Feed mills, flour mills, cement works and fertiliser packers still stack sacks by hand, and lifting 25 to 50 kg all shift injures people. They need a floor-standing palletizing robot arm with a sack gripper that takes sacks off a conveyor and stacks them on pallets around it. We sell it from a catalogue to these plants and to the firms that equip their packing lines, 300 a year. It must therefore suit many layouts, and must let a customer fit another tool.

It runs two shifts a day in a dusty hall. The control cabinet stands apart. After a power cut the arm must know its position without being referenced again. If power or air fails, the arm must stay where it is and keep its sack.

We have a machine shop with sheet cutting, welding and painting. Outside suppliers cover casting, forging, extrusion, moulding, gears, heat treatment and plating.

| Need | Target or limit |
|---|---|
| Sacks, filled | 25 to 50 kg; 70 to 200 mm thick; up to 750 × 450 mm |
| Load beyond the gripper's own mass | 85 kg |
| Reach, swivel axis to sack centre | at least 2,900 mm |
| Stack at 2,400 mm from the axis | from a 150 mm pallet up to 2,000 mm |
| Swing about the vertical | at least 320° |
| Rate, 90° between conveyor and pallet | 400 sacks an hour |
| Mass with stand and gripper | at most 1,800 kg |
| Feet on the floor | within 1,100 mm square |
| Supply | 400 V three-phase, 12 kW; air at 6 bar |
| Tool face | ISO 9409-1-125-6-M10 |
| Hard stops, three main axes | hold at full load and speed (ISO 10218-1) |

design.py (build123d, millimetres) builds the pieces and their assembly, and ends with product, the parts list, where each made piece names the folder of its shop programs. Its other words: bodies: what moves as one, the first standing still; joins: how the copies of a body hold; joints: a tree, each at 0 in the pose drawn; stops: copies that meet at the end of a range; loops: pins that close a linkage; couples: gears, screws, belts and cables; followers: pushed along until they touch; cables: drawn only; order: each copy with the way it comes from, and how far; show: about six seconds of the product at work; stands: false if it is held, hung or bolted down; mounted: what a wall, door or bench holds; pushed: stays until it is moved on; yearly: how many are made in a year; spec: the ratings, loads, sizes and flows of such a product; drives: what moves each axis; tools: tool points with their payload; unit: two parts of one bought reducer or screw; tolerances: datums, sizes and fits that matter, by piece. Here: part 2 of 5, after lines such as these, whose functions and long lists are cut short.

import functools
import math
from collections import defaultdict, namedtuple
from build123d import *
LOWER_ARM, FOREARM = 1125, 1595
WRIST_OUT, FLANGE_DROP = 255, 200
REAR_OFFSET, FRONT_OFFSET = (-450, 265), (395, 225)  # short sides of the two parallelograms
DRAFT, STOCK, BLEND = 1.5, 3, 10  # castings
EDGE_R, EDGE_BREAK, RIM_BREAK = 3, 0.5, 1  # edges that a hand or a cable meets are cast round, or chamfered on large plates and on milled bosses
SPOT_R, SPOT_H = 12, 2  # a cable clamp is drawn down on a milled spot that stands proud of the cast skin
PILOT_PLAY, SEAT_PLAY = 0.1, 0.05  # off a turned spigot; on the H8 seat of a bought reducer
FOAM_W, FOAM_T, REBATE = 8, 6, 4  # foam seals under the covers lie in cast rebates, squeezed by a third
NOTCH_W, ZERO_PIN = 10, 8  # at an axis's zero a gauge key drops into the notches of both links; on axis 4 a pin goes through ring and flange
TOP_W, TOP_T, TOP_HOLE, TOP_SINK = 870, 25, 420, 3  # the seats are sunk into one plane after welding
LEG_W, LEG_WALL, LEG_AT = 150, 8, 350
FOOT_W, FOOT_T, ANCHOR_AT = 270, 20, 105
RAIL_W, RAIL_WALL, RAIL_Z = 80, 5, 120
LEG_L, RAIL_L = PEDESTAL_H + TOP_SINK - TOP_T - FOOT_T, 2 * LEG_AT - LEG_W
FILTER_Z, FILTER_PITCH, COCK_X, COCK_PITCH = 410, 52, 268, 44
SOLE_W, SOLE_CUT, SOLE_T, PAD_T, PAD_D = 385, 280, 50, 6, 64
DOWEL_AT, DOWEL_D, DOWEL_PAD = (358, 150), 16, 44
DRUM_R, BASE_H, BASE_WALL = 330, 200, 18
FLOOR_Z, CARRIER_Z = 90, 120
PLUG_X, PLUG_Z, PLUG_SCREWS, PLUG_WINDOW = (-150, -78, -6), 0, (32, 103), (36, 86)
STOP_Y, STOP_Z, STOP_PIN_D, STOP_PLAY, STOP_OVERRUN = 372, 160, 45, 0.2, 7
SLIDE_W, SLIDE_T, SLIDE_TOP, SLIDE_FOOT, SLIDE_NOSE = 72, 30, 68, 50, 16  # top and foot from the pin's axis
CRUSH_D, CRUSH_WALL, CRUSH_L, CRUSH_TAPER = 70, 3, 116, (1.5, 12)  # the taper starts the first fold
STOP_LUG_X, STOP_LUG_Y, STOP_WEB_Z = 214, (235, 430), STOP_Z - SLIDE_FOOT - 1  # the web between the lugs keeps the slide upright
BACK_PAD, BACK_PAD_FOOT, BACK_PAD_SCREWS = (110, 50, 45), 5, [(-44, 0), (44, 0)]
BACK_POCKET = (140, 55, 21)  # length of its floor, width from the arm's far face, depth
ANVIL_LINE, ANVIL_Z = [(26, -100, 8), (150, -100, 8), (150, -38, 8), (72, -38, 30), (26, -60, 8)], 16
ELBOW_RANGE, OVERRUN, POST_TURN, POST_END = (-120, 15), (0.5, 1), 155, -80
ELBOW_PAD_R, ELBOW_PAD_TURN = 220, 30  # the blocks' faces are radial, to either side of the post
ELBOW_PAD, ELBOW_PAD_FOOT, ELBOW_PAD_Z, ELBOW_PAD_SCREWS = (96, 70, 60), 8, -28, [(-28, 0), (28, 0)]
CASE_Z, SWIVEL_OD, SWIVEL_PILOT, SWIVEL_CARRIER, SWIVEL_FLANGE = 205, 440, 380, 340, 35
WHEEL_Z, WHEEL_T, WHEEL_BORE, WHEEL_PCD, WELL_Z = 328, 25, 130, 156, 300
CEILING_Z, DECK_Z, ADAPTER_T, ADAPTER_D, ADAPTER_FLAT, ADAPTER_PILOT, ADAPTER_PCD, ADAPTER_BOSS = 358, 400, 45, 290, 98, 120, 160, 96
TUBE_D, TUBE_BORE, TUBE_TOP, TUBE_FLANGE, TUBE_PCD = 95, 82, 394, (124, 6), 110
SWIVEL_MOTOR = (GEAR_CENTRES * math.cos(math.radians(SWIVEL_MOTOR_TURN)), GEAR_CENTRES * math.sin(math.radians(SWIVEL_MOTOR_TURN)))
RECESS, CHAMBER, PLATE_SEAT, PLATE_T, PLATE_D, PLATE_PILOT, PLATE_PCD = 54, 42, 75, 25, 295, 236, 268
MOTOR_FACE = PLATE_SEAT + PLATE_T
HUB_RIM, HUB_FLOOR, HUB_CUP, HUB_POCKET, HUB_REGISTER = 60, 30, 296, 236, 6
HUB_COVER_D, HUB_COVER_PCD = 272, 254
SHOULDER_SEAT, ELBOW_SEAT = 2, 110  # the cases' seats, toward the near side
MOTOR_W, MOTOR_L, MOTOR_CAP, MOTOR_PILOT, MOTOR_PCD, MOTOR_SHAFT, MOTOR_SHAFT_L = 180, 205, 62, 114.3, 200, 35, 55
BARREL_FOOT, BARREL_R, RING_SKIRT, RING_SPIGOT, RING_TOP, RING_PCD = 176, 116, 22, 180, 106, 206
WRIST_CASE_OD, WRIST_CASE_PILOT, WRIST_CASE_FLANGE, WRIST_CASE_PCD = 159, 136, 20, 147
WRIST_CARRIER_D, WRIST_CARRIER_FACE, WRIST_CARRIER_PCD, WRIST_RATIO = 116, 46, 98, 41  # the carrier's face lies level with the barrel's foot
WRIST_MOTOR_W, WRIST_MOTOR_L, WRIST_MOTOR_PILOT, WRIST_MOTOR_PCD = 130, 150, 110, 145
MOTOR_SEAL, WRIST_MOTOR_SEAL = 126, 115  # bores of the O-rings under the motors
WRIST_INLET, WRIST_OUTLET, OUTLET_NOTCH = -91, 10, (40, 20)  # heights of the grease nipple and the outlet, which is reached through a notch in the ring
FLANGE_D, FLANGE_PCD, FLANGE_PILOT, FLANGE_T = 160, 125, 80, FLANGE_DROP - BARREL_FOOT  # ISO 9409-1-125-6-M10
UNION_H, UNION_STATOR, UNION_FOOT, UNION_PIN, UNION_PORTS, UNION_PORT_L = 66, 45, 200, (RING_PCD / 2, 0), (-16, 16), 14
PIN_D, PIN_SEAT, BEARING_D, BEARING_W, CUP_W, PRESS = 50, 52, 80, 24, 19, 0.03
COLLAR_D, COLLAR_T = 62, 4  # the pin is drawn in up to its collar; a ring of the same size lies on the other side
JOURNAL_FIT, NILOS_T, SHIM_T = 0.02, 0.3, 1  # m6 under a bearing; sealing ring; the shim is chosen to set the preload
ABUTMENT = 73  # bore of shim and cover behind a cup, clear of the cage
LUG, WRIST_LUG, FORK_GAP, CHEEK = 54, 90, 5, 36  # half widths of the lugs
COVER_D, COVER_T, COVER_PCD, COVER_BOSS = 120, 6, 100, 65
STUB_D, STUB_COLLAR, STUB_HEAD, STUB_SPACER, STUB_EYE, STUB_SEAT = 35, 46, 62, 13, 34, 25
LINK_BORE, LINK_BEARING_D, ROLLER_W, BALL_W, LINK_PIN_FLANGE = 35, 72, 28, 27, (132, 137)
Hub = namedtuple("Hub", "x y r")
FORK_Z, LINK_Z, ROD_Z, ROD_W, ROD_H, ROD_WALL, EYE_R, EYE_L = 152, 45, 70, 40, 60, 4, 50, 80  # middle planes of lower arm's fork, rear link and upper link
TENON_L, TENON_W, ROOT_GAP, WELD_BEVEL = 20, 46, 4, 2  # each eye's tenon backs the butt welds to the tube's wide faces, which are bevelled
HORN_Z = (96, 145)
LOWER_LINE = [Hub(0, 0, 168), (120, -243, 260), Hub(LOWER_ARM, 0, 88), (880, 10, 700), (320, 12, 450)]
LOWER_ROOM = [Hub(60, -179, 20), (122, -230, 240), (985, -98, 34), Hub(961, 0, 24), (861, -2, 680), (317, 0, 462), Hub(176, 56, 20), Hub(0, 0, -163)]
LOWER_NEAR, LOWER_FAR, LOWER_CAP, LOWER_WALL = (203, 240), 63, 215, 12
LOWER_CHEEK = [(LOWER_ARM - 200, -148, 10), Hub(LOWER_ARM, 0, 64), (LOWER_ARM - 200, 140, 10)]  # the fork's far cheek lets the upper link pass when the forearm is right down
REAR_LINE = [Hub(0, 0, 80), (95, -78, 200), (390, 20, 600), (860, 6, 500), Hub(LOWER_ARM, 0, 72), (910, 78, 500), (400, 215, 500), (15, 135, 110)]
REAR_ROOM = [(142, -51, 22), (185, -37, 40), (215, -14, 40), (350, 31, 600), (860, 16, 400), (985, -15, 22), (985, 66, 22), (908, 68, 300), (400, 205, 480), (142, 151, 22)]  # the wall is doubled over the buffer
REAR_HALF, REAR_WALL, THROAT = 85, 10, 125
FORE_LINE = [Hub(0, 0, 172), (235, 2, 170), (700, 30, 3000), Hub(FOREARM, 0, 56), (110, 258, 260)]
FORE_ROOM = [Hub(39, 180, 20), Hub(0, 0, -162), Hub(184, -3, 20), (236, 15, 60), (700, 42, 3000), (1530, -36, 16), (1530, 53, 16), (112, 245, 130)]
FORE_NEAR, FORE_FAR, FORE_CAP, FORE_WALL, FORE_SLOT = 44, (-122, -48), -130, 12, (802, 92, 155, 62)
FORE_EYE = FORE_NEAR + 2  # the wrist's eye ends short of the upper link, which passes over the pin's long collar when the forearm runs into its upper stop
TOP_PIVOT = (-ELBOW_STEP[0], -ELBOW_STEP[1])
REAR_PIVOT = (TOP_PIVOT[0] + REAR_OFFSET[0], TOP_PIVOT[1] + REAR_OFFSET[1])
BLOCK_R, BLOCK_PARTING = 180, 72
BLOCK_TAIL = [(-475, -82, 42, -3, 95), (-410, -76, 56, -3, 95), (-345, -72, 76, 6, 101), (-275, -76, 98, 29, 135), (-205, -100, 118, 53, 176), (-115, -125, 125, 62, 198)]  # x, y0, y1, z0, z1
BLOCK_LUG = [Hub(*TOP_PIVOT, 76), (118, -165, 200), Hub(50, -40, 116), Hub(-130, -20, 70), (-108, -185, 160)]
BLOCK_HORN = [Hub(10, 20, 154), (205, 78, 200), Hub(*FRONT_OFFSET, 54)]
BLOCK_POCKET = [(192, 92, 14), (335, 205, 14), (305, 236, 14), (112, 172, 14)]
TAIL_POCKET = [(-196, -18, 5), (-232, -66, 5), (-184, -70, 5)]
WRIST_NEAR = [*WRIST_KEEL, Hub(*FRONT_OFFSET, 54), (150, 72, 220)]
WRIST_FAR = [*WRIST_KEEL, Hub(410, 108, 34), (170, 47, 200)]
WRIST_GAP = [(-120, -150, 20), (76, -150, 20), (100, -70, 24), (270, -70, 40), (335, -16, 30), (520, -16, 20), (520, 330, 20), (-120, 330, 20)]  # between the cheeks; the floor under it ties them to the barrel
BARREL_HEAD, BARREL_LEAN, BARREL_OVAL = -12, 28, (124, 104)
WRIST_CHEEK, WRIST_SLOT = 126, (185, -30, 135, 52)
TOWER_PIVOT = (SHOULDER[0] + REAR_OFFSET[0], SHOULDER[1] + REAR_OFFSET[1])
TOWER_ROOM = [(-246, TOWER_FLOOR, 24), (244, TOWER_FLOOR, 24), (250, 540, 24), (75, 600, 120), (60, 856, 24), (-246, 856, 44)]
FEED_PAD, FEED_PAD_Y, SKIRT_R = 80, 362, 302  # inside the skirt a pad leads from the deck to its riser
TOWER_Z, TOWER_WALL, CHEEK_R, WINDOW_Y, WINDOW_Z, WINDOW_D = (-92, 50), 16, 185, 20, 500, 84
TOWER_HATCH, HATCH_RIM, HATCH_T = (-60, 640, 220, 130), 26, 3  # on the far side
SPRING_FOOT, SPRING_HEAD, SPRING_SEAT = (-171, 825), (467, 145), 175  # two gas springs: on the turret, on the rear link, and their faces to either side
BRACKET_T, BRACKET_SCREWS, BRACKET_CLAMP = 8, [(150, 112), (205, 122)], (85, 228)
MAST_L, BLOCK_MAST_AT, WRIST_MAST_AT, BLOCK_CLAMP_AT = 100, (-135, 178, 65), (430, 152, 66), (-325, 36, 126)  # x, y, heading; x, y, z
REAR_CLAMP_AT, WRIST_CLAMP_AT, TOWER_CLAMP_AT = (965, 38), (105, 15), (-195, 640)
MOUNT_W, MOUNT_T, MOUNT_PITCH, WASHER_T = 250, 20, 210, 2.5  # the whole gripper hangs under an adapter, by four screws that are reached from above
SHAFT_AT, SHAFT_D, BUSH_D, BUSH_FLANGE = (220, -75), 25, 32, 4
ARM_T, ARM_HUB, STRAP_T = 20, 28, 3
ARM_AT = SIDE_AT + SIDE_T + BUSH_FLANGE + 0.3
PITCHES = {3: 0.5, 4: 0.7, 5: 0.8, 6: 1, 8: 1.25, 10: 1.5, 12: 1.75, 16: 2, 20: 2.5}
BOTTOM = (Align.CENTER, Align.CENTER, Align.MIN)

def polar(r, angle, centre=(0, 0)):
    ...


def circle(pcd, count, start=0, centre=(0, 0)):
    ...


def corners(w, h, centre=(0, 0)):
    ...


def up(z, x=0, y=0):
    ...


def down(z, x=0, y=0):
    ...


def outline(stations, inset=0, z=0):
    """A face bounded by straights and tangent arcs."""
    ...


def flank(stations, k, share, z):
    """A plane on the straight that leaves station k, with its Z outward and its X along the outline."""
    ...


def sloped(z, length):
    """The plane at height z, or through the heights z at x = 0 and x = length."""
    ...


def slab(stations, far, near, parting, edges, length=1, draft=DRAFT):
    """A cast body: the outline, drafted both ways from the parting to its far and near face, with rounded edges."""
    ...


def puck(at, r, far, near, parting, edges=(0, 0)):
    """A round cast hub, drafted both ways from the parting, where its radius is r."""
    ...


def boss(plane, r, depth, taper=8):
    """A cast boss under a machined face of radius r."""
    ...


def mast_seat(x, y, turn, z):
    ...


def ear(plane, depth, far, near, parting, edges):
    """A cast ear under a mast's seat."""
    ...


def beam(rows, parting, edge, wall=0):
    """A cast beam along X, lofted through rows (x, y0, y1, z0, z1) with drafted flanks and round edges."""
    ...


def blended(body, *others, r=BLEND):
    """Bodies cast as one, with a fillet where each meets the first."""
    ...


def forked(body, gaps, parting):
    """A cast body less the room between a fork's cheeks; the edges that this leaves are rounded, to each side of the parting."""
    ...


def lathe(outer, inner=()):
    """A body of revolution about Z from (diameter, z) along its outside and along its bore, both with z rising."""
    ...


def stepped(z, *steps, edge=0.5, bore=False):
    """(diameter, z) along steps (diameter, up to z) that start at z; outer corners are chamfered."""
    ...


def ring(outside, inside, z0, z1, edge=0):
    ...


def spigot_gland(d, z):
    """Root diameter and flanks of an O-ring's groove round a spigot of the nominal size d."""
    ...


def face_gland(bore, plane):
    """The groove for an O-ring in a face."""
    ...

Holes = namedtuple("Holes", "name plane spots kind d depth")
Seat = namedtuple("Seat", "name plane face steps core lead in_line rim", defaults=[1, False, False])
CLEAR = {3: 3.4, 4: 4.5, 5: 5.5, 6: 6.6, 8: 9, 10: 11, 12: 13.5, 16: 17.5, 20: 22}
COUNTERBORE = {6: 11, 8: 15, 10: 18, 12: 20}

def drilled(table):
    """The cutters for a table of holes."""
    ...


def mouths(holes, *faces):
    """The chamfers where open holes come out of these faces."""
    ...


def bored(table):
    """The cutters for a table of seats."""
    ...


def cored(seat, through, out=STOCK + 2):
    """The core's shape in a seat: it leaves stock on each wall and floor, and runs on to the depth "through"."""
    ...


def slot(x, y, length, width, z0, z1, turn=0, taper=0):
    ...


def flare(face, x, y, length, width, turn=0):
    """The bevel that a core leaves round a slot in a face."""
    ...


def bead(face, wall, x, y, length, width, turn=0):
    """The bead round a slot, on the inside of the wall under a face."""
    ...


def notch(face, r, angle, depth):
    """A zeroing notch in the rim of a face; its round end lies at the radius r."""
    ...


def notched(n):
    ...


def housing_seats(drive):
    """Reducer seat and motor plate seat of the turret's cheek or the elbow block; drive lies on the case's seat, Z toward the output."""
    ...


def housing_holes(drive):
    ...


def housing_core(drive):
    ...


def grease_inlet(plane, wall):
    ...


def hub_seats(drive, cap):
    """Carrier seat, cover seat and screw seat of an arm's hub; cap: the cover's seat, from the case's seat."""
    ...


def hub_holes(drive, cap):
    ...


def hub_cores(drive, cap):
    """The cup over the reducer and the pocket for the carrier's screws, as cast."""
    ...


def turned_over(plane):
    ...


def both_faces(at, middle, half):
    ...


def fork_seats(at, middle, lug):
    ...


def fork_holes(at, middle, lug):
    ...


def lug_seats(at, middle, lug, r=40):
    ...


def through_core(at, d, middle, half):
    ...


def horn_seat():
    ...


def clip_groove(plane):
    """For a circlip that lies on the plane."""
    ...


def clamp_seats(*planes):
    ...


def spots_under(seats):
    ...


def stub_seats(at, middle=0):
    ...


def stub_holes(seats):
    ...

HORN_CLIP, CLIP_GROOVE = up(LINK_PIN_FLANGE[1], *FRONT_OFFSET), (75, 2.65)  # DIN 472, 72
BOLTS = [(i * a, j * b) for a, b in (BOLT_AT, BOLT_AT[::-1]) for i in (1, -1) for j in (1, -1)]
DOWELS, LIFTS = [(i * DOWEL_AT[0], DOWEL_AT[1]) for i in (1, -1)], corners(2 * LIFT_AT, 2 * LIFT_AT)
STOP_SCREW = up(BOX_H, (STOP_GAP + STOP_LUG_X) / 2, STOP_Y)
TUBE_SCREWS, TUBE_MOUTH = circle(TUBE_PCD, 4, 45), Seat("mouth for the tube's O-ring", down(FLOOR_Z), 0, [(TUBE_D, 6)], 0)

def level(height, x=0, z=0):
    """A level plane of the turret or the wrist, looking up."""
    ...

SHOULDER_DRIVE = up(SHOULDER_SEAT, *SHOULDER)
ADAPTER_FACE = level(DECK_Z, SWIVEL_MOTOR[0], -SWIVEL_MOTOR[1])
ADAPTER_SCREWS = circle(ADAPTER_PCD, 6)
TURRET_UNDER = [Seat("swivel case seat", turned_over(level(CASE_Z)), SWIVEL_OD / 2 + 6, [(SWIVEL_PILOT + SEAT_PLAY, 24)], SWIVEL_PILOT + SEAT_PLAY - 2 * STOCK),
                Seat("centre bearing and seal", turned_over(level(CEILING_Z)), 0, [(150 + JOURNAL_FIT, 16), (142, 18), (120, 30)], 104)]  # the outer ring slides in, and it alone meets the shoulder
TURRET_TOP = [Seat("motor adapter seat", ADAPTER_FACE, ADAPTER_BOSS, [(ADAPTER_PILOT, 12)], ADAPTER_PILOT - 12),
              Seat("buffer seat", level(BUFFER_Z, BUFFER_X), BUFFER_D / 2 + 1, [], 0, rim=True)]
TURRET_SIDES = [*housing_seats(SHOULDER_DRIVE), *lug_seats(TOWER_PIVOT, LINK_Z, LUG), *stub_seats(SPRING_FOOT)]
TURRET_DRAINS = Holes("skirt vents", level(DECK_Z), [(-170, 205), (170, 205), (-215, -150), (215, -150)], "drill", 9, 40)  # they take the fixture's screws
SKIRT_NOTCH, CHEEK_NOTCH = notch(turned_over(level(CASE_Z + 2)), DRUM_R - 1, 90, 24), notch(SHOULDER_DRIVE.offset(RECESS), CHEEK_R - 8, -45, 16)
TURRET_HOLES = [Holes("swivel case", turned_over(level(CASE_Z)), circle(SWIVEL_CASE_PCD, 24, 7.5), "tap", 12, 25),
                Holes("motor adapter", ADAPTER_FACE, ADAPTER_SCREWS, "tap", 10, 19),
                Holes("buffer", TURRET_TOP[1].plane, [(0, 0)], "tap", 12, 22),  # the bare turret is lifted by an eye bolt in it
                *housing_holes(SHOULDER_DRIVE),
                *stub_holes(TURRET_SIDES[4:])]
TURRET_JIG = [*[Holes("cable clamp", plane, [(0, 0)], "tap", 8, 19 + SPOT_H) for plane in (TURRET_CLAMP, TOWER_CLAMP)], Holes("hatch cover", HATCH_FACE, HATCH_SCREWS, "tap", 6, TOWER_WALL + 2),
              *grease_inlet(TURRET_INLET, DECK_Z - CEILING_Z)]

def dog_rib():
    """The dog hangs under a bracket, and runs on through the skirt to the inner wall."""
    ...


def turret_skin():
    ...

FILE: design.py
@functools.cache
def turret_rooms():
    case, centre = TURRET_UNDER
    chamber = lathe([(SWIVEL_PILOT - 6, CASE_Z - 5), (SWIVEL_PILOT - 6, CASE_Z + 20), (SWIVEL_PILOT + 6, CASE_Z + 23), (SWIVEL_PILOT + 6, CEILING_Z - 12), (SWIVEL_PILOT - 16, CEILING_Z)]).moved(level(0).location)
    skirt = lathe([(2 * DRUM_R - 32, CASE_Z - 5), (2 * DRUM_R - 32, CASE_Z + 22), (580, CASE_Z + 68), (574, DECK_Z - 55), (530, DECK_Z - 28)],
                  [(SWIVEL_OD + 18, CASE_Z - 5), (SWIVEL_OD + 18, CASE_Z + 34), (424, CASE_Z + 56), (424, DECK_Z - 38), (444, DECK_Z - 28)]).moved(level(0).location)
    well = Solid.make_cylinder(ADAPTER_PILOT / 2 - 6, DECK_Z + 5 - WELL_Z, ADAPTER_FACE.offset(WELL_Z - DECK_Z))
    well_wall = lathe([(ADAPTER_PILOT + 20, WELL_Z - TOWER_WALL - DECK_Z), (ADAPTER_PILOT + 20, -52), (2 * ADAPTER_BOSS, -36), (2 * ADAPTER_BOSS, 0)]).moved(ADAPTER_FACE.location)
    feed_pad = slab([(*p, BLEND) for p in corners(FEED_PAD, FEED_PAD, (SWIVEL_MOTOR[0], FEED_PAD_Y))], SKIRT_R - FEED_PAD, SKIRT_R, SKIRT_R - FEED_PAD, (0, 0))
    tower = slab(TOWER_ROOM, TOWER_Z[0] + TOWER_WALL, TOWER_Z[1] - TOWER_WALL, 0, (12, 12))
    window = Solid.make_cylinder(WINDOW_D / 2, 60, Plane((-222, WINDOW_Z, -WINDOW_Y), z_dir=(-1, 0, 0)))
    x, y, length, width = TOWER_HATCH
    hatch = slot(x, y, length, width, TOWER_Z[0] - 4, TOWER_Z[0] + 30, 90).fuse(slot(x, y, length + 2 * FOAM_W, width + 2 * FOAM_W, TOWER_Z[0] - 4, TOWER_Z[0] + REBATE, 90))
    stub = Solid.make_cone(27, 20, SPRING_SEAT - 75 - 20, up(20, *SPRING_FOOT))
    neck = lathe([(104, CEILING_Z + 20), (104, DECK_Z - 2), (84, DECK_Z + 8), (66, DECK_Z + 30)]).moved(level(0, 0, 0).location)
    return [chamber, cored(centre, 32), neck, skirt.cut(well_wall, feed_pad, dog_rib()), well, tower, window, hatch, stub, housing_core(SHOULDER_DRIVE), through_core(TOWER_PIVOT, PIN_SEAT, LINK_Z, LUG)]


def make_turret():
    with BuildPart() as turret:
        add(turret_skin())
        add(turret_rooms(), mode=Mode.SUBTRACT)
        add([*bored(TURRET_UNDER + TURRET_TOP + TURRET_SIDES), notched(SKIRT_NOTCH), notched(CHEEK_NOTCH)], mode=Mode.SUBTRACT)
        add(drilled([TURRET_DRAINS, *TURRET_HOLES, *TURRET_JIG]), mode=Mode.SUBTRACT)
    return turret.part


# ================================================================ lower arm (X from the shoulder to the top pivot)
LOWER_DRIVE, LOWER_TOP = up(SHOULDER_SEAT), (LOWER_ARM, 0)
LOWER_PARTING, LOWER_THROAT = FORK_Z - 30, LOWER_ARM - 112
LOWER_SEATS = [*hub_seats(LOWER_DRIVE, LOWER_CAP - SHOULDER_SEAT), *fork_seats(LOWER_TOP, FORK_Z, LUG)]
LOWER_SEATS[-1] = LOWER_SEATS[-1]._replace(face=COVER_D / 2 + 2)
LOWER_HOLES = hub_holes(LOWER_DRIVE, LOWER_CAP - SHOULDER_SEAT)
LOWER_LIFT, LOWER_BACK = flank(LOWER_LINE, 3, 0.93, LOWER_PARTING + 24), flank(LOWER_LINE, 3, 0.57, LOWER_PARTING)
BACK_PAD_FACE = Plane(LOWER_BACK.offset(-BACK_POCKET[2]).location * Rot(DRAFT, 0, 0) * Pos(0, LOWER_FAR + BACK_PAD[1] / 2 - LOWER_PARTING, 0))
LOWER_JIG = [*fork_holes(LOWER_TOP, FORK_Z, LUG), Holes("stop pad", BACK_PAD_FACE, BACK_PAD_SCREWS, "tap", 6, LOWER_WALL + 3), Holes("eye bolt", LOWER_LIFT, [(0, 0)], "tap", 12, 30)]
LOWER_NOTCH = notch(down(LOWER_FAR), LOWER_LINE[0].r - 6, 135, 28)
LOWER_VENTS = Holes("core vents", down(LOWER_FAR), [(930, 15), (930, 62)], "drill", 9, 180)  # they take the fixture's screws
LOWER_JIG += mouths(LOWER_VENTS, down(LOWER_FAR), sloped(LOWER_NEAR, LOWER_ARM))
LOWER_WINDOWS, LOWER_WINDOW = [(380, -95), (730, -66)], (120, 64)  # core holes on the far side


def fork_gap(x0, x1, middle, lug):
    """The room between a fork's cheeks."""
    with BuildPart() as gap:
        with BuildSketch(Plane.XZ) as section:
            with Locations(((x0 + x1) / 2, middle)):
                RectangleRounded(abs(x1 - x0), 2 * (lug + FORK_GAP), 14)
        extrude(section.sketch, 260, both=True)
    return gap.part


def pad_pocket(wall=0):
    """The stop pad's pocket, open to the back and to the far side; with a wall, what it takes from the core."""
    half, side, depth = (BACK_POCKET[0] + wall) / 2, LOWER_FAR + BACK_POCKET[1] + wall, BACK_POCKET[2] + wall
    mouth = half + 5 * depth  # its ends slope out at 3 in 5
    line = [(*tuple(LOWER_BACK.from_local_coords((x, 0, z)))[:2], r + wall) for x, z, r in ((half, -depth, 40), (-half, -depth, 40), (-mouth, 2 * depth, 12), (mouth, 2 * depth, 12))]
    return slab(line, LOWER_FAR - 10, side, side, (0, 5 + wall), draft=-DRAFT)


@functools.cache
def lower_arm_skin():
    body = blended(slab(LOWER_LINE, LOWER_FAR, LOWER_NEAR, LOWER_PARTING, (14, 24), LOWER_ARM), *[boss(s.plane, s.face, 22, 12) for s in LOWER_SEATS if s.face], r=5)
    inside = FORK_Z - LUG - FORK_GAP
    with BuildPart() as skin:
        add(forked(body, fork_gap(LOWER_THROAT, LOWER_ARM + 200, FORK_Z, LUG), LOWER_PARTING))
        add(pad_pocket(), mode=Mode.SUBTRACT)
        fillet(skin.edges(Select.NEW), EDGE_R)
        add(Solid.make_box(260, 300, FORK_Z, up(0, LOWER_THROAT + 15, -150)) - slab(LOWER_CHEEK, 40, inside, inside, (0, EDGE_R)), mode=Mode.SUBTRACT)
        add(slab([(-15, -196, 12), (45, -215, 12), (60, -150, 12), (-40, -130, 12)], 102, 146, LOWER_PARTING, (6, 6)))
    return skin.part


@functools.cache
def lower_arm_rooms():
    box = slab(LOWER_ROOM, LOWER_FAR + LOWER_WALL, tuple(z - LOWER_WALL for z in LOWER_NEAR), LOWER_PARTING, (10, 14), LOWER_ARM)
    throat = Solid.make_cylinder(36, 70, Plane((LOWER_ARM - 165, -32, FORK_Z), z_dir=(1, 0, 0)))
    windows = [slot(*at, *LOWER_WINDOW, LOWER_FAR - 4, LOWER_FAR + 25, 5) + flare(down(LOWER_FAR), *at, *LOWER_WINDOW, 5) for at in LOWER_WINDOWS]
    return [box - [Solid.make_cylinder(18, 26, turned_over(LOWER_LIFT)), pad_pocket(LOWER_WALL)], throat, *windows, *hub_cores(LOWER_DRIVE, LOWER_CAP - SHOULDER_SEAT), through_core(LOWER_TOP, BEARING_D, FORK_Z, LUG + FORK_GAP + CHEEK)]


def make_lower_arm():
    with BuildPart() as arm:
        add(lower_arm_skin())
        add(lower_arm_rooms(), mode=Mode.SUBTRACT)
        add([*bored(LOWER_SEATS), notched(LOWER_NOTCH)], mode=Mode.SUBTRACT)
        add(drilled([LOWER_VENTS, *LOWER_HOLES, *LOWER_JIG]), mode=Mode.SUBTRACT)
    return arm.part


# ================================================================ rear link (X from its foot to its head, Z = 0 in its middle)
REAR_SEATS = [*fork_seats((0, 0), 0, LUG), *fork_seats(LOWER_TOP, 0, LUG), *stub_seats(SPRING_HEAD, -LINK_Z)]
REAR_CLAMPS = [flank(REAR_LINE, 5, 0.85, 0).offset(SPOT_H), up(REAR_HALF + SPOT_H, *REAR_CLAMP_AT)]
REAR_SPOTS = clamp_seats(*REAR_CLAMPS)
REAR_VENTS = Holes("core vents", up(REAR_HALF), [(220, 10), (310, 40), (915, 38), (780, 60)], "drill", 9, 2 * REAR_HALF + 1)  # they take the fixture's screws
REAR_HOLES = [*stub_holes(REAR_SEATS[4:]), Holes("cable bracket", up(REAR_HALF), BRACKET_SCREWS, "tap", 6, 13)]  # the bare link is lifted by eye bolts in the gas springs' threads
REAR_JIG = [*fork_holes((0, 0), 0, LUG), *fork_holes(LOWER_TOP, 0, LUG), *[Holes("cable clamp", plane, [(0, 0)], "tap", 8, 14 + SPOT_H) for plane in REAR_CLAMPS],
            *mouths(REAR_VENTS, up(REAR_HALF), down(-REAR_HALF))]
REAR_WINDOW = (630, 80, 130, 60)  # core hole on the far side


@functools.cache
def rear_link_skin():
    body = blended(slab(REAR_LINE, -REAR_HALF, REAR_HALF, 0, (20, 20)), *[boss(s.plane, s.face, 24, 4) for s in REAR_SEATS[:4]], r=6)
    with BuildPart() as foot_gap:
        add(fork_gap(-200, THROAT, 0, LUG))
        add(slab(ANVIL_LINE, ANVIL_Z, REAR_HALF, REAR_HALF, (5, 0)), mode=Mode.SUBTRACT)
        fillet(foot_gap.edges(Select.NEW), BLEND)
    with BuildPart() as skin:
        add(forked(body, [foot_gap.part, fork_gap(LOWER_ARM - THROAT, LOWER_ARM + 200, 0, LUG)], 0))
        add(spots_under(REAR_SPOTS))
        add([boss(s.plane, s.face, abs(s.plane.origin.Z) - REAR_HALF + 8, taper) for s, taper in zip(REAR_SEATS[4:], (10, 3))])
    return skin.part


@functools.cache
def rear_link_rooms():
    box = slab(REAR_ROOM, REAR_WALL - REAR_HALF, REAR_HALF - REAR_WALL, 0, (10, 10))
    throats = [Solid.make_cylinder(r, 60, Plane((x, y, 0), z_dir=(1, 0, 0))) for x, y, r in ((THROAT - 20, 50, 40), (LOWER_ARM - THROAT - 40, 26, 24))]
    column = Solid.make_cylinder(30, 2 * REAR_HALF, up(-REAR_HALF, *SPRING_HEAD))  # it ties the gas springs' bosses to both walls
    window = slot(*REAR_WINDOW, -REAR_HALF - 4, 20 - REAR_HALF) + flare(down(-REAR_HALF), *REAR_WINDOW)
    return [box - column, *throats, window, *[through_core(at, BEARING_D, 0, LUG + FORK_GAP + CHEEK) for at in ((0, 0), LOWER_TOP)]]


def make_rear_link():
    with BuildPart() as link:
        add(rear_link_skin())
        add(rear_link_rooms(), mode=Mode.SUBTRACT)
        add(bored(REAR_SEATS), mode=Mode.SUBTRACT)
        add(drilled([REAR_VENTS, *REAR_HOLES, *REAR_JIG]), mode=Mode.SUBTRACT)
    return link.part


# ================================================================ elbow block (origin on axis 3; it stays level)
ELBOW_DRIVE = down(ELBOW_SEAT)
BLOCK_SEATS = [*housing_seats(ELBOW_DRIVE), *lug_seats(TOP_PIVOT, FORK_Z, LUG, 55), *lug_seats(REAR_PIVOT, LINK_Z, LUG), horn_seat()]
BLOCK_HOLES = housing_holes(ELBOW_DRIVE)
BLOCK_MAST, BLOCK_CLAMP = mast_seat(*BLOCK_MAST_AT, BLOCK_PARTING), Plane(BLOCK_CLAMP_AT)
BLOCK_VENTS = Holes("drains", up(ELBOW_SEAT + MOTOR_FACE), [(-372, -12), (255, 185), (-10, -208)], "drill", 9, 215)  # they take the fixture's screws
BLOCK_LIFT = mast_seat(*polar(BLOCK_R - 2, 112), 112, 170)
POST_BACK = ELBOW_PAD[2] - (BLOCK_PARTING - ELBOW_PAD_Z) * math.tan(math.radians(DRAFT))  # its flanks behind the blocks' faces, at the parting
POST_LINE = [(*polar(-side * POST_BACK, POST_TURN + side * ELBOW_PAD_TURN + 90, polar(ELBOW_PAD_R + out, POST_TURN + side * ELBOW_PAD_TURN)), 8) for side, out in ((-1, -46), (-1, 54), (1, 54), (1, -46))]
POST_FACES = [Plane(flank(POST_LINE, k, 0.5, BLOCK_PARTING).location * Rot(DRAFT, 0, 0) * Pos(0, ELBOW_PAD_Z - BLOCK_PARTING, 0) * Rot(0, 0, 90)) for k in (2, 0)]
BLOCK_JIG = [Holes("cable mast", BLOCK_MAST, [(0, 0)], "tap", 8, 16), Holes("cable clamp", BLOCK_CLAMP, [(0, 0)], "tap", 8, 15),
             *[Holes("stop block", face, ELBOW_PAD_SCREWS, "tap", 8, 16) for face in POST_FACES], Holes("eye bolt", BLOCK_LIFT, [(0, 0)], "tap", 12, 24)]
BLOCK_NOTCH = notch(ELBOW_DRIVE.offset(RECESS), BLOCK_R - 4, 120, 16)
HORN_PARTING, LUG_PARTING = 112, 114
POST_ROOT = [(-288, 18, 16), (-216, -2, 40), (-210, -130, 8), (-150, -130, 8), (-150, 150, 8), (-288, 150, 8)]
POST_CORE_AT, POST_CORE, POST_CORE_TOP = polar(228, POST_TURN), (64, 34), 104
POST_LINK = [(-180, 98, 11), (-214, 94, 11), (-238, -50, 11), (-202, -50, 11)]  # from the post's hollow to the tail's channel


def stop_post():
    return slab(POST_LINE, POST_END, BLOCK_PARTING + 50, BLOCK_PARTING, (4, 6))


@functools.cache
def elbow_block_skin():
    horn = slab(BLOCK_HORN, HORN_Z[0] + 4, (214, HORN_Z[1] - 12), HORN_PARTING, (6, 9), FRONT_OFFSET[0]) & Solid.make_box(900, 900, 203, up(0, -300, -300))
    with BuildPart() as skin:
        add(horn)
        extrude(outline(BLOCK_POCKET, 3, 124), 80, taper=-4, mode=Mode.SUBTRACT)
        fillet(skin.edges(Select.NEW), EDGE_R)
        add(blended(puck((0, 0), BLOCK_R, ELBOW_SEAT - RECESS, ELBOW_SEAT + MOTOR_FACE, BLOCK_PARTING, (6, 14)), beam(BLOCK_TAIL, BLOCK_PARTING, 22), stop_post()))
        extrude(outline(TAIL_POCKET, 2, 154), 50, taper=-3, mode=Mode.SUBTRACT)
        add(puck(REAR_PIVOT, 68, LINK_Z - LUG + 3, LINK_Z + LUG - 3, BLOCK_PARTING, (10, 10)))
        add(slab(BLOCK_LUG, FORK_Z - LUG + 4, FORK_Z + LUG - 5, LUG_PARTING, (6, 12)))
        add([boss(s.plane, s.face, 8) for s in BLOCK_SEATS[2:6]])
        add([ear(BLOCK_MAST, 92, BLOCK_PARTING - 14, BLOCK_PARTING + 16, BLOCK_PARTING, (3, 3)), boss(BLOCK_CLAMP, 12, 32)])
        add(puck(FRONT_OFFSET, 48, HORN_Z[0], HORN_Z[1], HORN_PARTING, (2, 2)))
    return skin.part


@functools.cache
def elbow_block_rooms():
    """The tail and the lug are open channels toward the far side, and the stop's post is hollow."""
    channel = beam([(x, y0, y1, -12, z1 - 20) for x, y0, y1, z0, z1 in [(-402, -75, 58, 0, 96), *BLOCK_TAIL[2:4], (-196, -102, 118, 0, 160)]], 40, 12, 20)
    tail = channel - slab(POST_ROOT, -20, ELBOW_SEAT + MOTOR_FACE, BLOCK_PARTING, (0, 0))
    hollow = slot(*POST_CORE_AT, *POST_CORE, POST_END - 4, POST_CORE_TOP, POST_TURN + 90)
    link = slab(POST_LINK, POST_CORE_TOP - 20, POST_CORE_TOP + 44, POST_CORE_TOP, (8, 8))
    lug = slab([(-78, -228, 12), (45, -228, 12), (72, -180, 12), (-10, -186, 60), (-95, -166, 12)], 90, FORK_Z + LUG - 25, 90, (0, 6))
    return [tail, hollow, link, lug, housing_core(ELBOW_DRIVE), through_core(TOP_PIVOT, PIN_SEAT, FORK_Z, LUG), through_core(REAR_PIVOT, PIN_SEAT, LINK_Z, LUG), cored(horn_seat(), HORN_Z[1] - HORN_Z[0] + 5)]


def make_elbow_block():
    with BuildPart() as block:
        add(elbow_block_skin())
        add(elbow_block_rooms(), mode=Mode.SUBTRACT)
        add(bored(BLOCK_SEATS) + [clip_groove(HORN_CLIP), notched(BLOCK_NOTCH)], mode=Mode.SUBTRACT)
        add(drilled([BLOCK_VENTS, *BLOCK_HOLES, *BLOCK_JIG]), mode=Mode.SUBTRACT)
    return block.part


# ================================================================ forearm (X from axis 3 to the wrist pivot)
FORE_END = (FOREARM, 0)
FORE_LUG = (FORE_EYE - WRIST_LUG) / 2, (FORE_EYE + WRIST_LUG) / 2  # the eye's middle and half width
FORE_SEATS = [*hub_seats(ELBOW_DRIVE, ELBOW_SEAT - FORE_CAP), *lug_seats(FORE_END, *FORE_LUG)]
FORE_SEATS[1] = FORE_SEATS[1]._replace(rim=False)  # its boss is low, and cast with a bevel
FORE_HOLES = hub_holes(ELBOW_DRIVE, ELBOW_SEAT - FORE_CAP)
FORE_BACK = turned_over(sloped(FORE_FAR, FOREARM))
FORE_CLAMPS = [FORE_BACK.shift_origin(FORE_BACK.from_local_coords((x, -y, 0))) for x, y in ((330, 150), (1000, 75), (1330, 35))]
FORE_WINDOWS = [(1270, 40, 90, 44, -70, -20, -6), (480, 115, 110, 64, -108, -56, -3)]  # core holes on the far side
FORE_VENTS = Holes("core vents", up(FORE_NEAR), [(1420, 18), (1180, 50)], "drill", 9, 115)  # they take the fixture's screws
MOUNTS_AT = (392, 116)
FORE_MOUNTS = Holes("valve mounts", up(FORE_NEAR), [*corners(52, 118, MOUNTS_AT), *circle(156, 2, 90, MOUNTS_AT)], "tap", 8, 15)
FORE_BREATHER = Holes("breather", up(FORE_NEAR), [(204, 26)], "drill", 18, FORE_WALL + 2)
FORE_JIG = [Holes("cable clamp", plane, [(0, 0)], "tap", 8, 15) for plane in FORE_CLAMPS]
FORE_JIG += mouths(FORE_VENTS, FORE_BACK) + [m for holes in (FORE_VENTS, FORE_MOUNTS, FORE_BREATHER) for m in mouths(holes, up(FORE_NEAR))]
LUG_POCKET, LUG_FLOOR = [(176, 25, 9), (250, 25, 9), (176, 66, 9)], -26  # in the lower lug's far face
LUG_ROOM = [(166, -56, 20), (142, -90, 7), (160, -104, 7), (182, -62, 20), (250, -25, 8), (172, -25, 9)]  # the box runs on into the upper lug
FORE_NOTCH = notch(up(ELBOW_SEAT - HUB_RIM), FORE_LINE[0].r - 10, -120, 28)


def lug_turn(way):
    return POST_TURN - ELBOW_RANGE[way > 0] - way * (ELBOW_PAD_TURN + OVERRUN[way > 0])


def stop_lug(way):
    """The lug whose flank meets a stop block when the forearm is past that end of its range."""
    tip = ELBOW_PAD_R + ELBOW_PAD[1] / 2
    line = [(r, -way * back, radius) for r, back, radius in ((110, 0, 10), (tip, 0, 10), (tip, 52, 40), (104, 126, 10))]
    return slab(line[::-way], POST_END, ELBOW_PAD_Z + ELBOW_PAD[0] / 2 + 2, 0, (5, 5)).rotate(Axis.Z, lug_turn(way))


@functools.cache
def forearm_skin():
    with BuildPart() as skin:
        add(blended(slab(FORE_LINE, FORE_FAR, FORE_NEAR, 0, (26, 20), FOREARM), puck(FORE_END, 62, 5 - WRIST_LUG, FORE_EYE - 5, 0, (12, 12)), boss(FORE_SEATS[1].plane, FORE_SEATS[1].face, 20, 40),
                    stop_lug(-1), stop_lug(1)))
        add(slab(LUG_POCKET, POST_END - 10, LUG_FLOOR, POST_END - 10, (0, 5)).rotate(Axis.Z, lug_turn(-1)), mode=Mode.SUBTRACT)
        fillet(skin.edges(Select.NEW), EDGE_R)
        add(puck((0, 0), 166, 0, ELBOW_SEAT - HUB_RIM, 0, (0, 4)))
        add([boss(s.plane, s.face, 8, 12) for s in FORE_SEATS[3:]])
    return skin.part

@functools.cache
def forearm_rooms():
    box = slab(FORE_ROOM, tuple(z + FORE_WALL for z in FORE_FAR), FORE_NEAR - FORE_WALL, 0, (14, 10), FOREARM)
    windows = [slot(*FORE_SLOT, -95, FORE_NEAR + 4, -2), *[slot(*window) for window in FORE_WINDOWS]]
    openings = [(face, (*FORE_SLOT, -2)) for face in (up(FORE_NEAR), FORE_BACK)] + [(FORE_BACK, (*window[:4], window[-1])) for window in FORE_WINDOWS]
    flares, beads = [flare(face, *size) for face, size in openings], [bead(face, FORE_WALL, *size) for face, size in openings]
    lug = slab(LUG_ROOM, POST_END + 22, 0, 0, (5, 5)).rotate(Axis.Z, lug_turn(1))
    return [box - beads, lug, *windows, *flares, *hub_cores(ELBOW_DRIVE, ELBOW_SEAT - FORE_CAP), through_core(FORE_END, PIN_SEAT, *FORE_LUG)]


def make_forearm():
    with BuildPart() as arm:
        add(forearm_skin())
        add(forearm_rooms(), mode=Mode.SUBTRACT)
        add([*bored(FORE_SEATS), notched(FORE_NOTCH)], mode=Mode.SUBTRACT)
        add(drilled([FORE_VENTS, FORE_MOUNTS, FORE_BREATHER, *FORE_HOLES, *FORE_JIG]), mode=Mode.SUBTRACT)
    return arm.part


# ================================================================ wrist housing (origin on the wrist pivot; it stays level)
WRIST_DRIVE = turned_over(level(-BARREL_FOOT, WRIST_OUT))
WRIST_INSIDE = WRIST_LUG + FORK_GAP
WRIST_SEATS = [*fork_seats((0, 0), 0, WRIST_LUG), horn_seat()._replace(rim=True)]
BARREL_SEAT = Seat("drive ring seat", WRIST_DRIVE, BARREL_R, [(RING_SPIGOT, 30)], RING_SPIGOT - 2 * STOCK, rim=True)
BARREL_HOLES = Holes("drive ring", WRIST_DRIVE, circle(RING_PCD, 8, 22.5), "tap", 8, 20)
WRIST_MAST, WRIST_CLAMP = mast_seat(*WRIST_MAST_AT, -WRIST_INSIDE - 14), down(-WRIST_CHEEK, *WRIST_CLAMP_AT)
JUNCTION_FACE, JUNCTION_SCREWS = down(-WRIST_CHEEK, 205, -40), [(-45, 0), (45, 0)]
WRIST_VENTS = Holes("tie holes", up(WRIST_CHEEK), [(92, -50), (245, 45), (310, 170)], "drill", 9, 2 * WRIST_CHEEK + 1)  # they take the fixture's screws
WRIST_JIG = [*fork_holes((0, 0), 0, WRIST_LUG), Holes("way to the grease nipple", Plane.YZ.offset(WRIST_OUT + BARREL_R + BARREL_LEAN), [(-BARREL_FOOT - WRIST_INLET, 0)], "drill", 22, 50),
             Holes("junction box", JUNCTION_FACE, JUNCTION_SCREWS, "tap", 6, 14), Holes("cable mast", WRIST_MAST, [(0, 0)], "tap", 8, 14), Holes("cable clamp", WRIST_CLAMP, [(0, 0)], "tap", 8, 14),
             *mouths(WRIST_VENTS, up(WRIST_CHEEK)), *mouths(WRIST_VENTS._replace(spots=WRIST_VENTS.spots[:2]), down(-WRIST_CHEEK))]


@functools.cache
def wrist_housing_skin():
    with BuildPart() as barrel:
        with BuildSketch(level(-BARREL_FOOT, WRIST_OUT)) as foot:
            Circle(BARREL_R)
        with BuildSketch(level(BARREL_HEAD, WRIST_OUT + BARREL_LEAN)) as head:
            Ellipse(*BARREL_OVAL)
        loft([foot.sketch, head.sketch], ruled=True)
        fillet(barrel.edges().sort_by(Axis.Y)[-1], 8)
    body = blended(slab(WRIST_NEAR, 0, WRIST_CHEEK, 0, (0, 12)) + slab(WRIST_FAR, -WRIST_CHEEK, 0, 0, (12, 0)), barrel.part, r=8)
    with BuildPart() as skin:
        add(forked(body, slab(WRIST_GAP, -WRIST_INSIDE, WRIST_INSIDE + 1, 0, (BLEND, BLEND)), 0))
        add(slot(*WRIST_SLOT, WRIST_INSIDE - 2, WRIST_CHEEK + 2, taper=-3), mode=Mode.SUBTRACT)
        fillet(skin.edges(Select.NEW).group_by(Axis.Z)[-1], EDGE_R)
        add(ear(WRIST_MAST, 44, 2 - WRIST_CHEEK, -WRIST_INSIDE, -WRIST_INSIDE, (EDGE_R, EDGE_R)))
        add([boss(s.plane, s.face, 16, 12) for s in WRIST_SEATS[:2]])
        add(boss(WRIST_SEATS[2].plane, 45, 32, 8))
    return skin.part


@functools.cache
def wrist_housing_rooms():
    bore = lathe([(RING_SPIGOT + 8, -190), (RING_SPIGOT + 8, -30 + 2), (RING_SPIGOT - 2 * STOCK, -24), (RING_SPIGOT - 2 * STOCK, STOCK + 2)]).moved(WRIST_DRIVE.location)
    with BuildPart() as flare:
        with BuildSketch(WRIST_DRIVE.offset(-34)) as foot:
            Circle(RING_SPIGOT / 2)
        with BuildSketch(WRIST_DRIVE.offset(-190).shift_origin((WRIST_OUT + 46, 190 - BARREL_FOOT, 0))) as head:
            Circle(RING_SPIGOT / 2)
        loft([foot.sketch, head.sketch], ruled=True)
    return [bore, flare.part, through_core((0, 0), BEARING_D, 0, WRIST_INSIDE + CHEEK), cored(horn_seat(), HORN_Z[1] - HORN_Z[0] + 5)]


def make_wrist_housing():
    with BuildPart() as wrist:
        add(wrist_housing_skin())
        add(wrist_housing_rooms(), mode=Mode.SUBTRACT)
        add(bored([*WRIST_SEATS, BARREL_SEAT]) + [clip_groove(HORN_CLIP)], mode=Mode.SUBTRACT)
        add(drilled([WRIST_VENTS, BARREL_HOLES, *WRIST_JIG]), mode=Mode.SUBTRACT)
    return wrist.part


# ================================================================ turned pieces: outside and bore as (diameter, z)
def pin_profile(lug, collar, tight):
    """Tight in the lug, up to its collar; the far journal passes freely through the lug's bore."""
    end = lug + COLLAR_T + BEARING_W - 0.5
    journal, seat = PIN_D + JOURNAL_FIT, PIN_SEAT + tight
    return [(journal - 1.6, -end), (journal, 0.8 - end), (journal, 1 - lug), (seat, 4 - lug), *stepped(0, (seat, collar), (COLLAR_D, lug + COLLAR_T), (journal, end), edge=0.8)[2:]], []


def puller_holes(profile):
    """A hollow jack on the fork draws the pin in by one thread, and out by the other."""
    return [Holes("puller", plane, [(0, 0)], "tap", 16, 28) for plane in both_faces((0, 0), 0, profile[0][-1][1])]


COVER_SPIGOT = FORK_GAP + CHEEK - COLLAR_T - NILOS_T - BEARING_W - SHIM_T
STUB_NECK, TUBE_FOOT = STUB_SPACER + STUB_EYE, FLOOR_Z - TUBE_FLANGE[1]
PIVOT_PIN, WRIST_PIN = pin_profile(LUG, LUG, PRESS), pin_profile(WRIST_LUG, FORE_EYE, 2 * PRESS)  # tighter in aluminium, which grows with heat
PIVOT_RING = (stepped(0, (COLLAR_D, COLLAR_T)), stepped(0, (PIN_D + 0.2, COLLAR_T), bore=True))
STOP_PIN_END, CRUSH_BORE = STOP_LUG_X - 4, CRUSH_D - 2 * CRUSH_WALL
CRUSH_SEAT = CRUSH_BORE + 0.5
STOP_PIN = (stepped(-STOP_PIN_END, (STOP_PIN_D - PILOT_PLAY, STOP_PIN_END), edge=1.5), [])
SLIDE_END, NOSE_D = SLIDE_T / 2 + SLIDE_NOSE, CRUSH_SEAT + 2 * PRESS
STOP_SLIDE = (stepped(-SLIDE_END, (NOSE_D, -SLIDE_T / 2), (2 * SLIDE_TOP, SLIDE_T / 2), (NOSE_D, SLIDE_END), edge=1), stepped(-SLIDE_END, (STOP_PIN_D + STOP_PLAY, SLIDE_END), edge=1, bore=True))
CRUSH_TUBE = ([(CRUSH_D, 0), (CRUSH_D, CRUSH_L - CRUSH_TAPER[1]), (CRUSH_D - 2 * CRUSH_TAPER[0], CRUSH_L)],
              [(CRUSH_SEAT + 0.6, 0), (CRUSH_SEAT, 0.3), (CRUSH_SEAT, SLIDE_NOSE + 1), (CRUSH_BORE, SLIDE_NOSE + 2), (CRUSH_BORE, CRUSH_L)])
LINK_SHOULDER = ROD_Z + ROLLER_W / 2
LINK_GROOVE = (33, LINK_SHOULDER - ROLLER_W - 1.6, LINK_SHOULDER - ROLLER_W)  # DIN 471, 35
LINK_PIN = (stepped(LINK_GROOVE[1] - 3.4, (LINK_BORE + JOURNAL_FIT / 2, LINK_SHOULDER), (44, HORN_Z[0] - 4), (PIN_SEAT + 2 * PRESS, LINK_PIN_FLANGE[0]), (LINK_BEARING_D - 1, LINK_PIN_FLANGE[1]), (STUB_HEAD, HORN_Z[1]), edge=0.8), [])
PIVOT_COVER = (stepped(-COVER_SPIGOT, (BEARING_D - 0.05, 0), (COVER_D, COVER_T)), [(ABUTMENT, -COVER_SPIGOT), (ABUTMENT, -5), (0, -5), (0, COVER_T - 1.5), (70, COVER_T - 1.5), (73, COVER_T)])
STUB_PIN = (stepped(1 - STUB_SEAT, (STUB_D - 0.02, STUB_NECK), (STUB_COLLAR, STUB_NECK + 3), (STUB_HEAD, STUB_NECK + 8), edge=1), stepped(1 - STUB_SEAT, (CLEAR[12], STUB_NECK - 4.5), (COUNTERBORE[12], STUB_NECK + 8), edge=0, bore=True))
STUB_RING = (stepped(0, (STUB_COLLAR, STUB_SPACER)), stepped(0, (STUB_D + 0.2, STUB_SPACER), bore=True))
MOTOR_PLATE = (stepped(-PLATE_T, (PLATE_D, 0), (PLATE_PILOT - PILOT_PLAY, 14), edge=1), stepped(-PLATE_T, (MOTOR_PILOT, 8 - PLATE_T), (90, 14), edge=1, bore=True))
PLATE_GROOVE, ADAPTER_GROOVE = spigot_gland(PLATE_PILOT, 7), spigot_gland(ADAPTER_PILOT, -5)
HUB_COVER = ([*stepped(-5, (HUB_POCKET - PILOT_PLAY, 0), (HUB_COVER_D, 6), edge=1)[:-2], (HUB_COVER_D, 4), (HUB_COVER_D - 4, 6), (HUB_POCKET, 6), (HUB_POCKET - 24, 11)], [(220, -5), (200, 5), (0, 5), (0, 11)])
ADAPTER = (stepped(-10, (ADAPTER_PILOT - PILOT_PLAY, 0), (ADAPTER_D, ADAPTER_T), edge=1.5), stepped(-10, (90, ADAPTER_T - 8), (MOTOR_PILOT, ADAPTER_T), edge=1, bore=True))
CABLE_TUBE = (stepped(TUBE_FOOT, (TUBE_FLANGE[0], FLOOR_Z), (TUBE_D - PILOT_PLAY, TUBE_TOP), edge=1), stepped(TUBE_FOOT, (TUBE_BORE, TUBE_TOP), edge=2, bore=True))
TUBE_GROOVE = spigot_gland(TUBE_D, FLOOR_Z + 12)
WRIST_RING = (stepped(-RING_TOP, (RING_SPIGOT - PILOT_PLAY, 0), (2 * BARREL_R, RING_SKIRT), edge=1),
              stepped(-RING_TOP, (WRIST_MOTOR_PILOT, -WRIST_CARRIER_FACE - 24), (WRIST_CASE_PILOT, -WRIST_CARRIER_FACE), (WRIST_CASE_OD + 7, RING_SKIRT), edge=1, bore=True))
TOOL_FLANGE = (stepped(-4, (FLANGE_D, FLANGE_T), edge=1), stepped(-4, (WRIST_CARRIER_D, 0), (0, FLANGE_T - 8), (FLANGE_PILOT, FLANGE_T), bore=True))
CENTRING_RING = (stepped(-7, (FLANGE_PILOT - 0.04, 0), (FLANGE_PILOT + 3 * PRESS, MOUNT_T), (FLANGE_PILOT - 0.04, MOUNT_T + 7), edge=1), stepped(-7, (60, MOUNT_T + 7), bore=True))
JAW_SHAFT = (stepped(-ARM_AT - ARM_T, (SHAFT_D - 0.02, 1 - ARM_AT), (SHAFT_D - 0.08, ARM_AT - 1), (SHAFT_D - 0.02, ARM_AT + ARM_T), edge=1), [])  # snug in the arms, free in bushes and eyes; also the tie rod

COVER_PORT = up(COVER_T - 1.5)
PIVOT_COVER_HOLES = [Holes("screws", up(COVER_T), circle(COVER_PCD, 4, 45), "sink", 6, COVER_T + 1), Holes("grease port", COVER_PORT, [(0, 0)], "tap", 10, COVER_T + 6.5)]
PLATE_INLET, RING_INLET = down(-PLATE_T, MOTOR_W / 2 + 13), Plane((RING_SPIGOT / 2, 0, WRIST_INLET), (0, 1, 0), (1, 0, 0))
PLATE_JIG, ZERO_Z = grease_inlet(PLATE_INLET, PLATE_T + 14), 10


def cross(z, turn, r):
    """A plane for a cross hole along the Y of a frame that is turned about Z."""
    return Plane((*polar(r, turn + 90), z), (0, 0, 1), (*polar(1, turn + 90), 0))


RING_JIG = [*grease_inlet(RING_INLET, (RING_SPIGOT - WRIST_MOTOR_PILOT) / 2), Holes("reducer case", up(-WRIST_CARRIER_FACE), circle(WRIST_CASE_PCD, 16), "tap", 6, 17),
            Holes("zeroing pin", cross(ZERO_Z, 225, BARREL_R), [(0, 0)], "ream", ZERO_PIN, 36), Holes("torque pin", up(RING_SKIRT), [UNION_PIN], "ream", 10, 14)]
FLANGE_ZERO = Holes("zeroing pin", cross(ZERO_Z, 225, FLANGE_D / 2), [(0, 0)], "ream", ZERO_PIN, 10)
MOTOR_PLATE_HOLES = [Holes("plate screws", down(-PLATE_T), circle(PLATE_PCD, 8, 22.5), "drill", CLEAR[10], PLATE_T + 1), Holes("motor", down(-PLATE_T), circle(MOTOR_PCD, 4, 45), "tap", 12, 21)]
HUB_COVER_HOLES = [Holes("screws", up(6), circle(HUB_COVER_PCD, 6), "sink", 6, 7)]
ADAPTER_HOLES = [Holes("adapter screws", up(ADAPTER_T), ADAPTER_SCREWS, "counterbore", 10, ADAPTER_T + 1), Holes("motor", up(ADAPTER_T), circle(MOTOR_PCD, 4, 45), "tap", 12, 21)]
TUBE_HOLES = [Holes("screws", down(TUBE_FOOT), TUBE_SCREWS, "drill", CLEAR[6], TUBE_FLANGE[1] + 1)]
WRIST_RING_HOLES = [Holes("ring screws", up(RING_SKIRT), circle(RING_PCD, 8, 22.5), "counterbore", 8, RING_SKIRT + 1), Holes("motor", down(-RING_TOP), circle(WRIST_MOTOR_PCD, 4, 45), "tap", 8, 19)]
FLANGE_DOWEL = polar(FLANGE_PCD / 2, 30)
TOOL_FLANGE_HOLES = [Holes("carrier screws", up(FLANGE_T), circle(WRIST_CARRIER_PCD, 12, 15), "counterbore", 8, FLANGE_T + 1), Holes("tool screws", up(FLANGE_T), circle(FLANGE_PCD, 6), "tap", 10, 18),
                     Holes("dowel", up(FLANGE_T), [FLANGE_DOWEL], "ream", 10, 12)]
OUTLET_FACE = cross(WRIST_OUTLET, 180, FLANGE_D / 2)
FLANGE_OUTLET = [*grease_inlet(OUTLET_FACE, FLANGE_D / 2), Holes("grease outlet", down(0), [(0, 0)], "drill", 6, WRIST_OUTLET + 1)]
LINK_PIN_HOLES = [Holes("puller", up(HORN_Z[1]), [(0, 0)], "tap", 12, 20)]
STOP_PIN_HOLES = [Holes("screw", cross(STOP_SCREW.origin.X, 0, STOP_PIN_D / 2), [(0, 0)], "drill", CLEAR[8], STOP_PIN_D + 1)]
JAW_SHAFT_HOLES = [Holes("cross pin", cross(way * (ARM_AT + ARM_T / 2), 0, SHAFT_D / 2), [(0, 0)], "drill", 8, SHAFT_D + 1) for way in (1, -1)]


def turned(profile, holes=(), *cuts):
    with BuildPart() as piece:
        add(lathe(*profile))
        if holes or cuts:
            add([*drilled(holes), *cuts], mode=Mode.SUBTRACT)
    return piece.part


def make_pivot_pin():
    return turned(PIVOT_PIN, puller_holes(PIVOT_PIN))


def make_wrist_pin():
    return turned(WRIST_PIN, puller_holes(WRIST_PIN))


def make_pivot_ring():
    return turned(PIVOT_RING)


def make_stop_pin():
    return turned(STOP_PIN, STOP_PIN_HOLES)


def make_stop_slide():
    with BuildPart() as slide:
        add(lathe(*STOP_SLIDE))
        with Locations((0, -SLIDE_FOOT)):
            Box(SLIDE_W, 4 * SLIDE_TOP, 4 * SLIDE_END, align=(Align.CENTER, Align.MIN, Align.CENTER), mode=Mode.INTERSECT)
    return slide.part


def make_crush_tube():
    return turned(CRUSH_TUBE)


def make_link_pin():
    return turned(LINK_PIN, LINK_PIN_HOLES, ring(LINK_BORE + 1, *LINK_GROOVE))


def make_pivot_cover():
    return turned(PIVOT_COVER, PIVOT_COVER_HOLES)


def make_stub_pin():
    return turned(STUB_PIN)


def make_stub_spacer():
    return turned(STUB_RING)


def make_motor_plate():
    return turned(MOTOR_PLATE, MOTOR_PLATE_HOLES + PLATE_JIG, ring(PLATE_PILOT + 1, *PLATE_GROOVE), face_gland(MOTOR_SEAL, down(-PLATE_T)))


def make_hub_cover():
    return turned(HUB_COVER, HUB_COVER_HOLES)


def make_swivel_adapter():
    return turned(ADAPTER, ADAPTER_HOLES, ring(ADAPTER_PILOT + 1, *ADAPTER_GROOVE), face_gland(MOTOR_SEAL, up(ADAPTER_T)), Solid.make_box(ADAPTER_D, 60, 60, up(-5, -ADAPTER_D / 2, ADAPTER_FLAT)))


def make_cable_tube():
    return turned(CABLE_TUBE, TUBE_HOLES, ring(TUBE_D + 1, *TUBE_GROOVE))


def make_wrist_ring():
    width, depth = OUTLET_NOTCH
    return turned(WRIST_RING, WRIST_RING_HOLES + RING_JIG, face_gland(WRIST_MOTOR_SEAL, down(-RING_TOP)), Solid.make_box(width, BARREL_R, depth, up(RING_SKIRT - depth, -width / 2, -BARREL_R - 1)))


def make_tool_flange():
    return turned(TOOL_FLANGE, [*TOOL_FLANGE_HOLES, *FLANGE_OUTLET, FLANGE_ZERO])


def make_centring_ring():
    return turned(CENTRING_RING)


def make_jaw_shaft():
    return turned(JAW_SHAFT, JAW_SHAFT_HOLES)


# ================================================================ plates and bars, from z = 0 up
def rounded(w, h, r):
    return [(*p, r) for p in corners(w, h)]


def flat(stations, thickness, holes=(), windows=(), broken=False):
    with BuildPart() as piece:
        extrude(outline(stations), thickness)
        for window in windows:
            extrude(outline(window), thickness, mode=Mode.SUBTRACT)
        if broken:
            chamfer([e for face in piece.faces().filter_by(Axis.Z) for e in face.edges()], EDGE_BREAK)
        if holes:
            add(drilled(holes), mode=Mode.SUBTRACT)
    return piece.part


def through(name, thickness, spots, d, kind="drill"):
    return Holes(name, up(thickness), spots, kind, d, thickness + (2 * PITCHES[d] if kind == "tap" else 1))


def edge(name, y, thickness, xs, kind, d, depth, way=1):
    """Holes in a plate's edge at y, which looks along way * Y."""
    return Holes(name, Plane((0, y, thickness / 2), (1, 0, 0), (0, way, 0)), [(x, 0) for x in xs], kind, d, depth)


def box_section(w, h, wall, length, holes=()):
    with BuildPart() as tube:
        with BuildSketch() as section:
            RectangleRounded(w, h, 1.5 * wall)
            RectangleRounded(w - 2 * wall, h - 2 * wall, 0.5 * wall, mode=Mode.SUBTRACT)
        extrude(section.sketch, length)
        if holes:
            add(drilled(holes), mode=Mode.SUBTRACT)
    return tube.part


def bar(length, w, t, holes, broken=False):
    with BuildPart() as piece:
        Box(length, w, t, align=BOTTOM)
        if broken:
            chamfer(piece.edges(), EDGE_BREAK)
        add(drilled(holes), mode=Mode.SUBTRACT)
    return piece.part


TOP_HOLES = [through("opening", TOP_T, [(0, 0)], TOP_HOLE), through("foot bolts", TOP_T, BOLTS, 20, "tap"),
             Holes("shut-off valve", Plane((COCK_X, -TOP_W / 2, TOP_T / 2), (1, 0, 0), (0, -1, 0)), [(-COCK_PITCH / 2, 0), (COCK_PITCH / 2, 0)], "tap", 6, 12)]
TOP_LINE, TOP_MOUTHS = rounded(TOP_W, TOP_W, 15), [Seat("opening", face, 0, [(TOP_HOLE, TOP_T / 2)], 0, EDGE_BREAK) for face in (up(TOP_T), down(0))]
TOP_DRAINS = through("drains", TOP_T, circle(520, 4, 45), 9)  # they take the fixture's screws
TOP_SEATS = [Seat("pad seat", up(TOP_T, *at), 0, [(d + 8, TOP_SINK)], 0, 0) for spots, d in ((BOLTS, PAD_D), (DOWELS, DOWEL_PAD)) for at in spots]
TOP_DOWELS = Holes("dowels", up(TOP_T - TOP_SINK), DOWELS, "ream", DOWEL_D, 17)
FOOT_HOLES = [through("anchors", FOOT_T, corners(2 * ANCHOR_AT, 2 * ANCHOR_AT), 22), through("drain", FOOT_T, [(0, 0)], 22)]
FILTER_FACE = Plane((LEG_W / 2, -30, FILTER_Z - FOOT_T), (0, 1, 0), (1, 0, 0))
FILTER_SCREWS = [(-FILTER_PITCH / 2, 34), (FILTER_PITCH / 2, 34)]
LEG_HOLES = [Holes("air filter", FILTER_FACE, FILTER_SCREWS, "tap", 6, LEG_WALL + 2)]
RAIL_HOLES = [Holes("vent", Plane((0, -RAIL_W / 2, RAIL_L / 2), (1, 0, 0), (0, -1, 0)), [(0, 0)], "drill", 6, RAIL_WALL + 1)]
ROD_L = FOREARM - 2 * EYE_L
ROD_HOLES = [Holes("vent", Plane((-ROD_H / 2, 0, 60), (0, 1, 0), (-1, 0, 0)), [(0, 0)], "drill", 4, ROD_WALL + 1)]
EYE_NECK = [(EYE_L - 30, ROD_H / 2 + 4, 30), (EYE_L, ROD_H / 2 + 4, 2), (EYE_L, TENON_W / 2, 1.5), (EYE_L + TENON_L, TENON_W / 2, 4)]
EYE_LINE = [Hub(0, 0, EYE_R), *[(x, -y, r) for x, y, r in EYE_NECK], *EYE_NECK[::-1]]
TENON_STEP, EYE_SHOULDER = ROD_WALL + 0.3, (ROD_W - ROLLER_W) / 2
EYE_SEAT, EYE_CLIP = Seat("bearing seat", down(0), 0, [(LINK_BEARING_D - PRESS, ROD_W - EYE_SHOULDER), (63, ROD_W + 0.5)], 57), down(EYE_SHOULDER)
PLUG_SPOTS = [p for x in PLUG_X for p in corners(*PLUG_SCREWS, (x, PLUG_Z))]
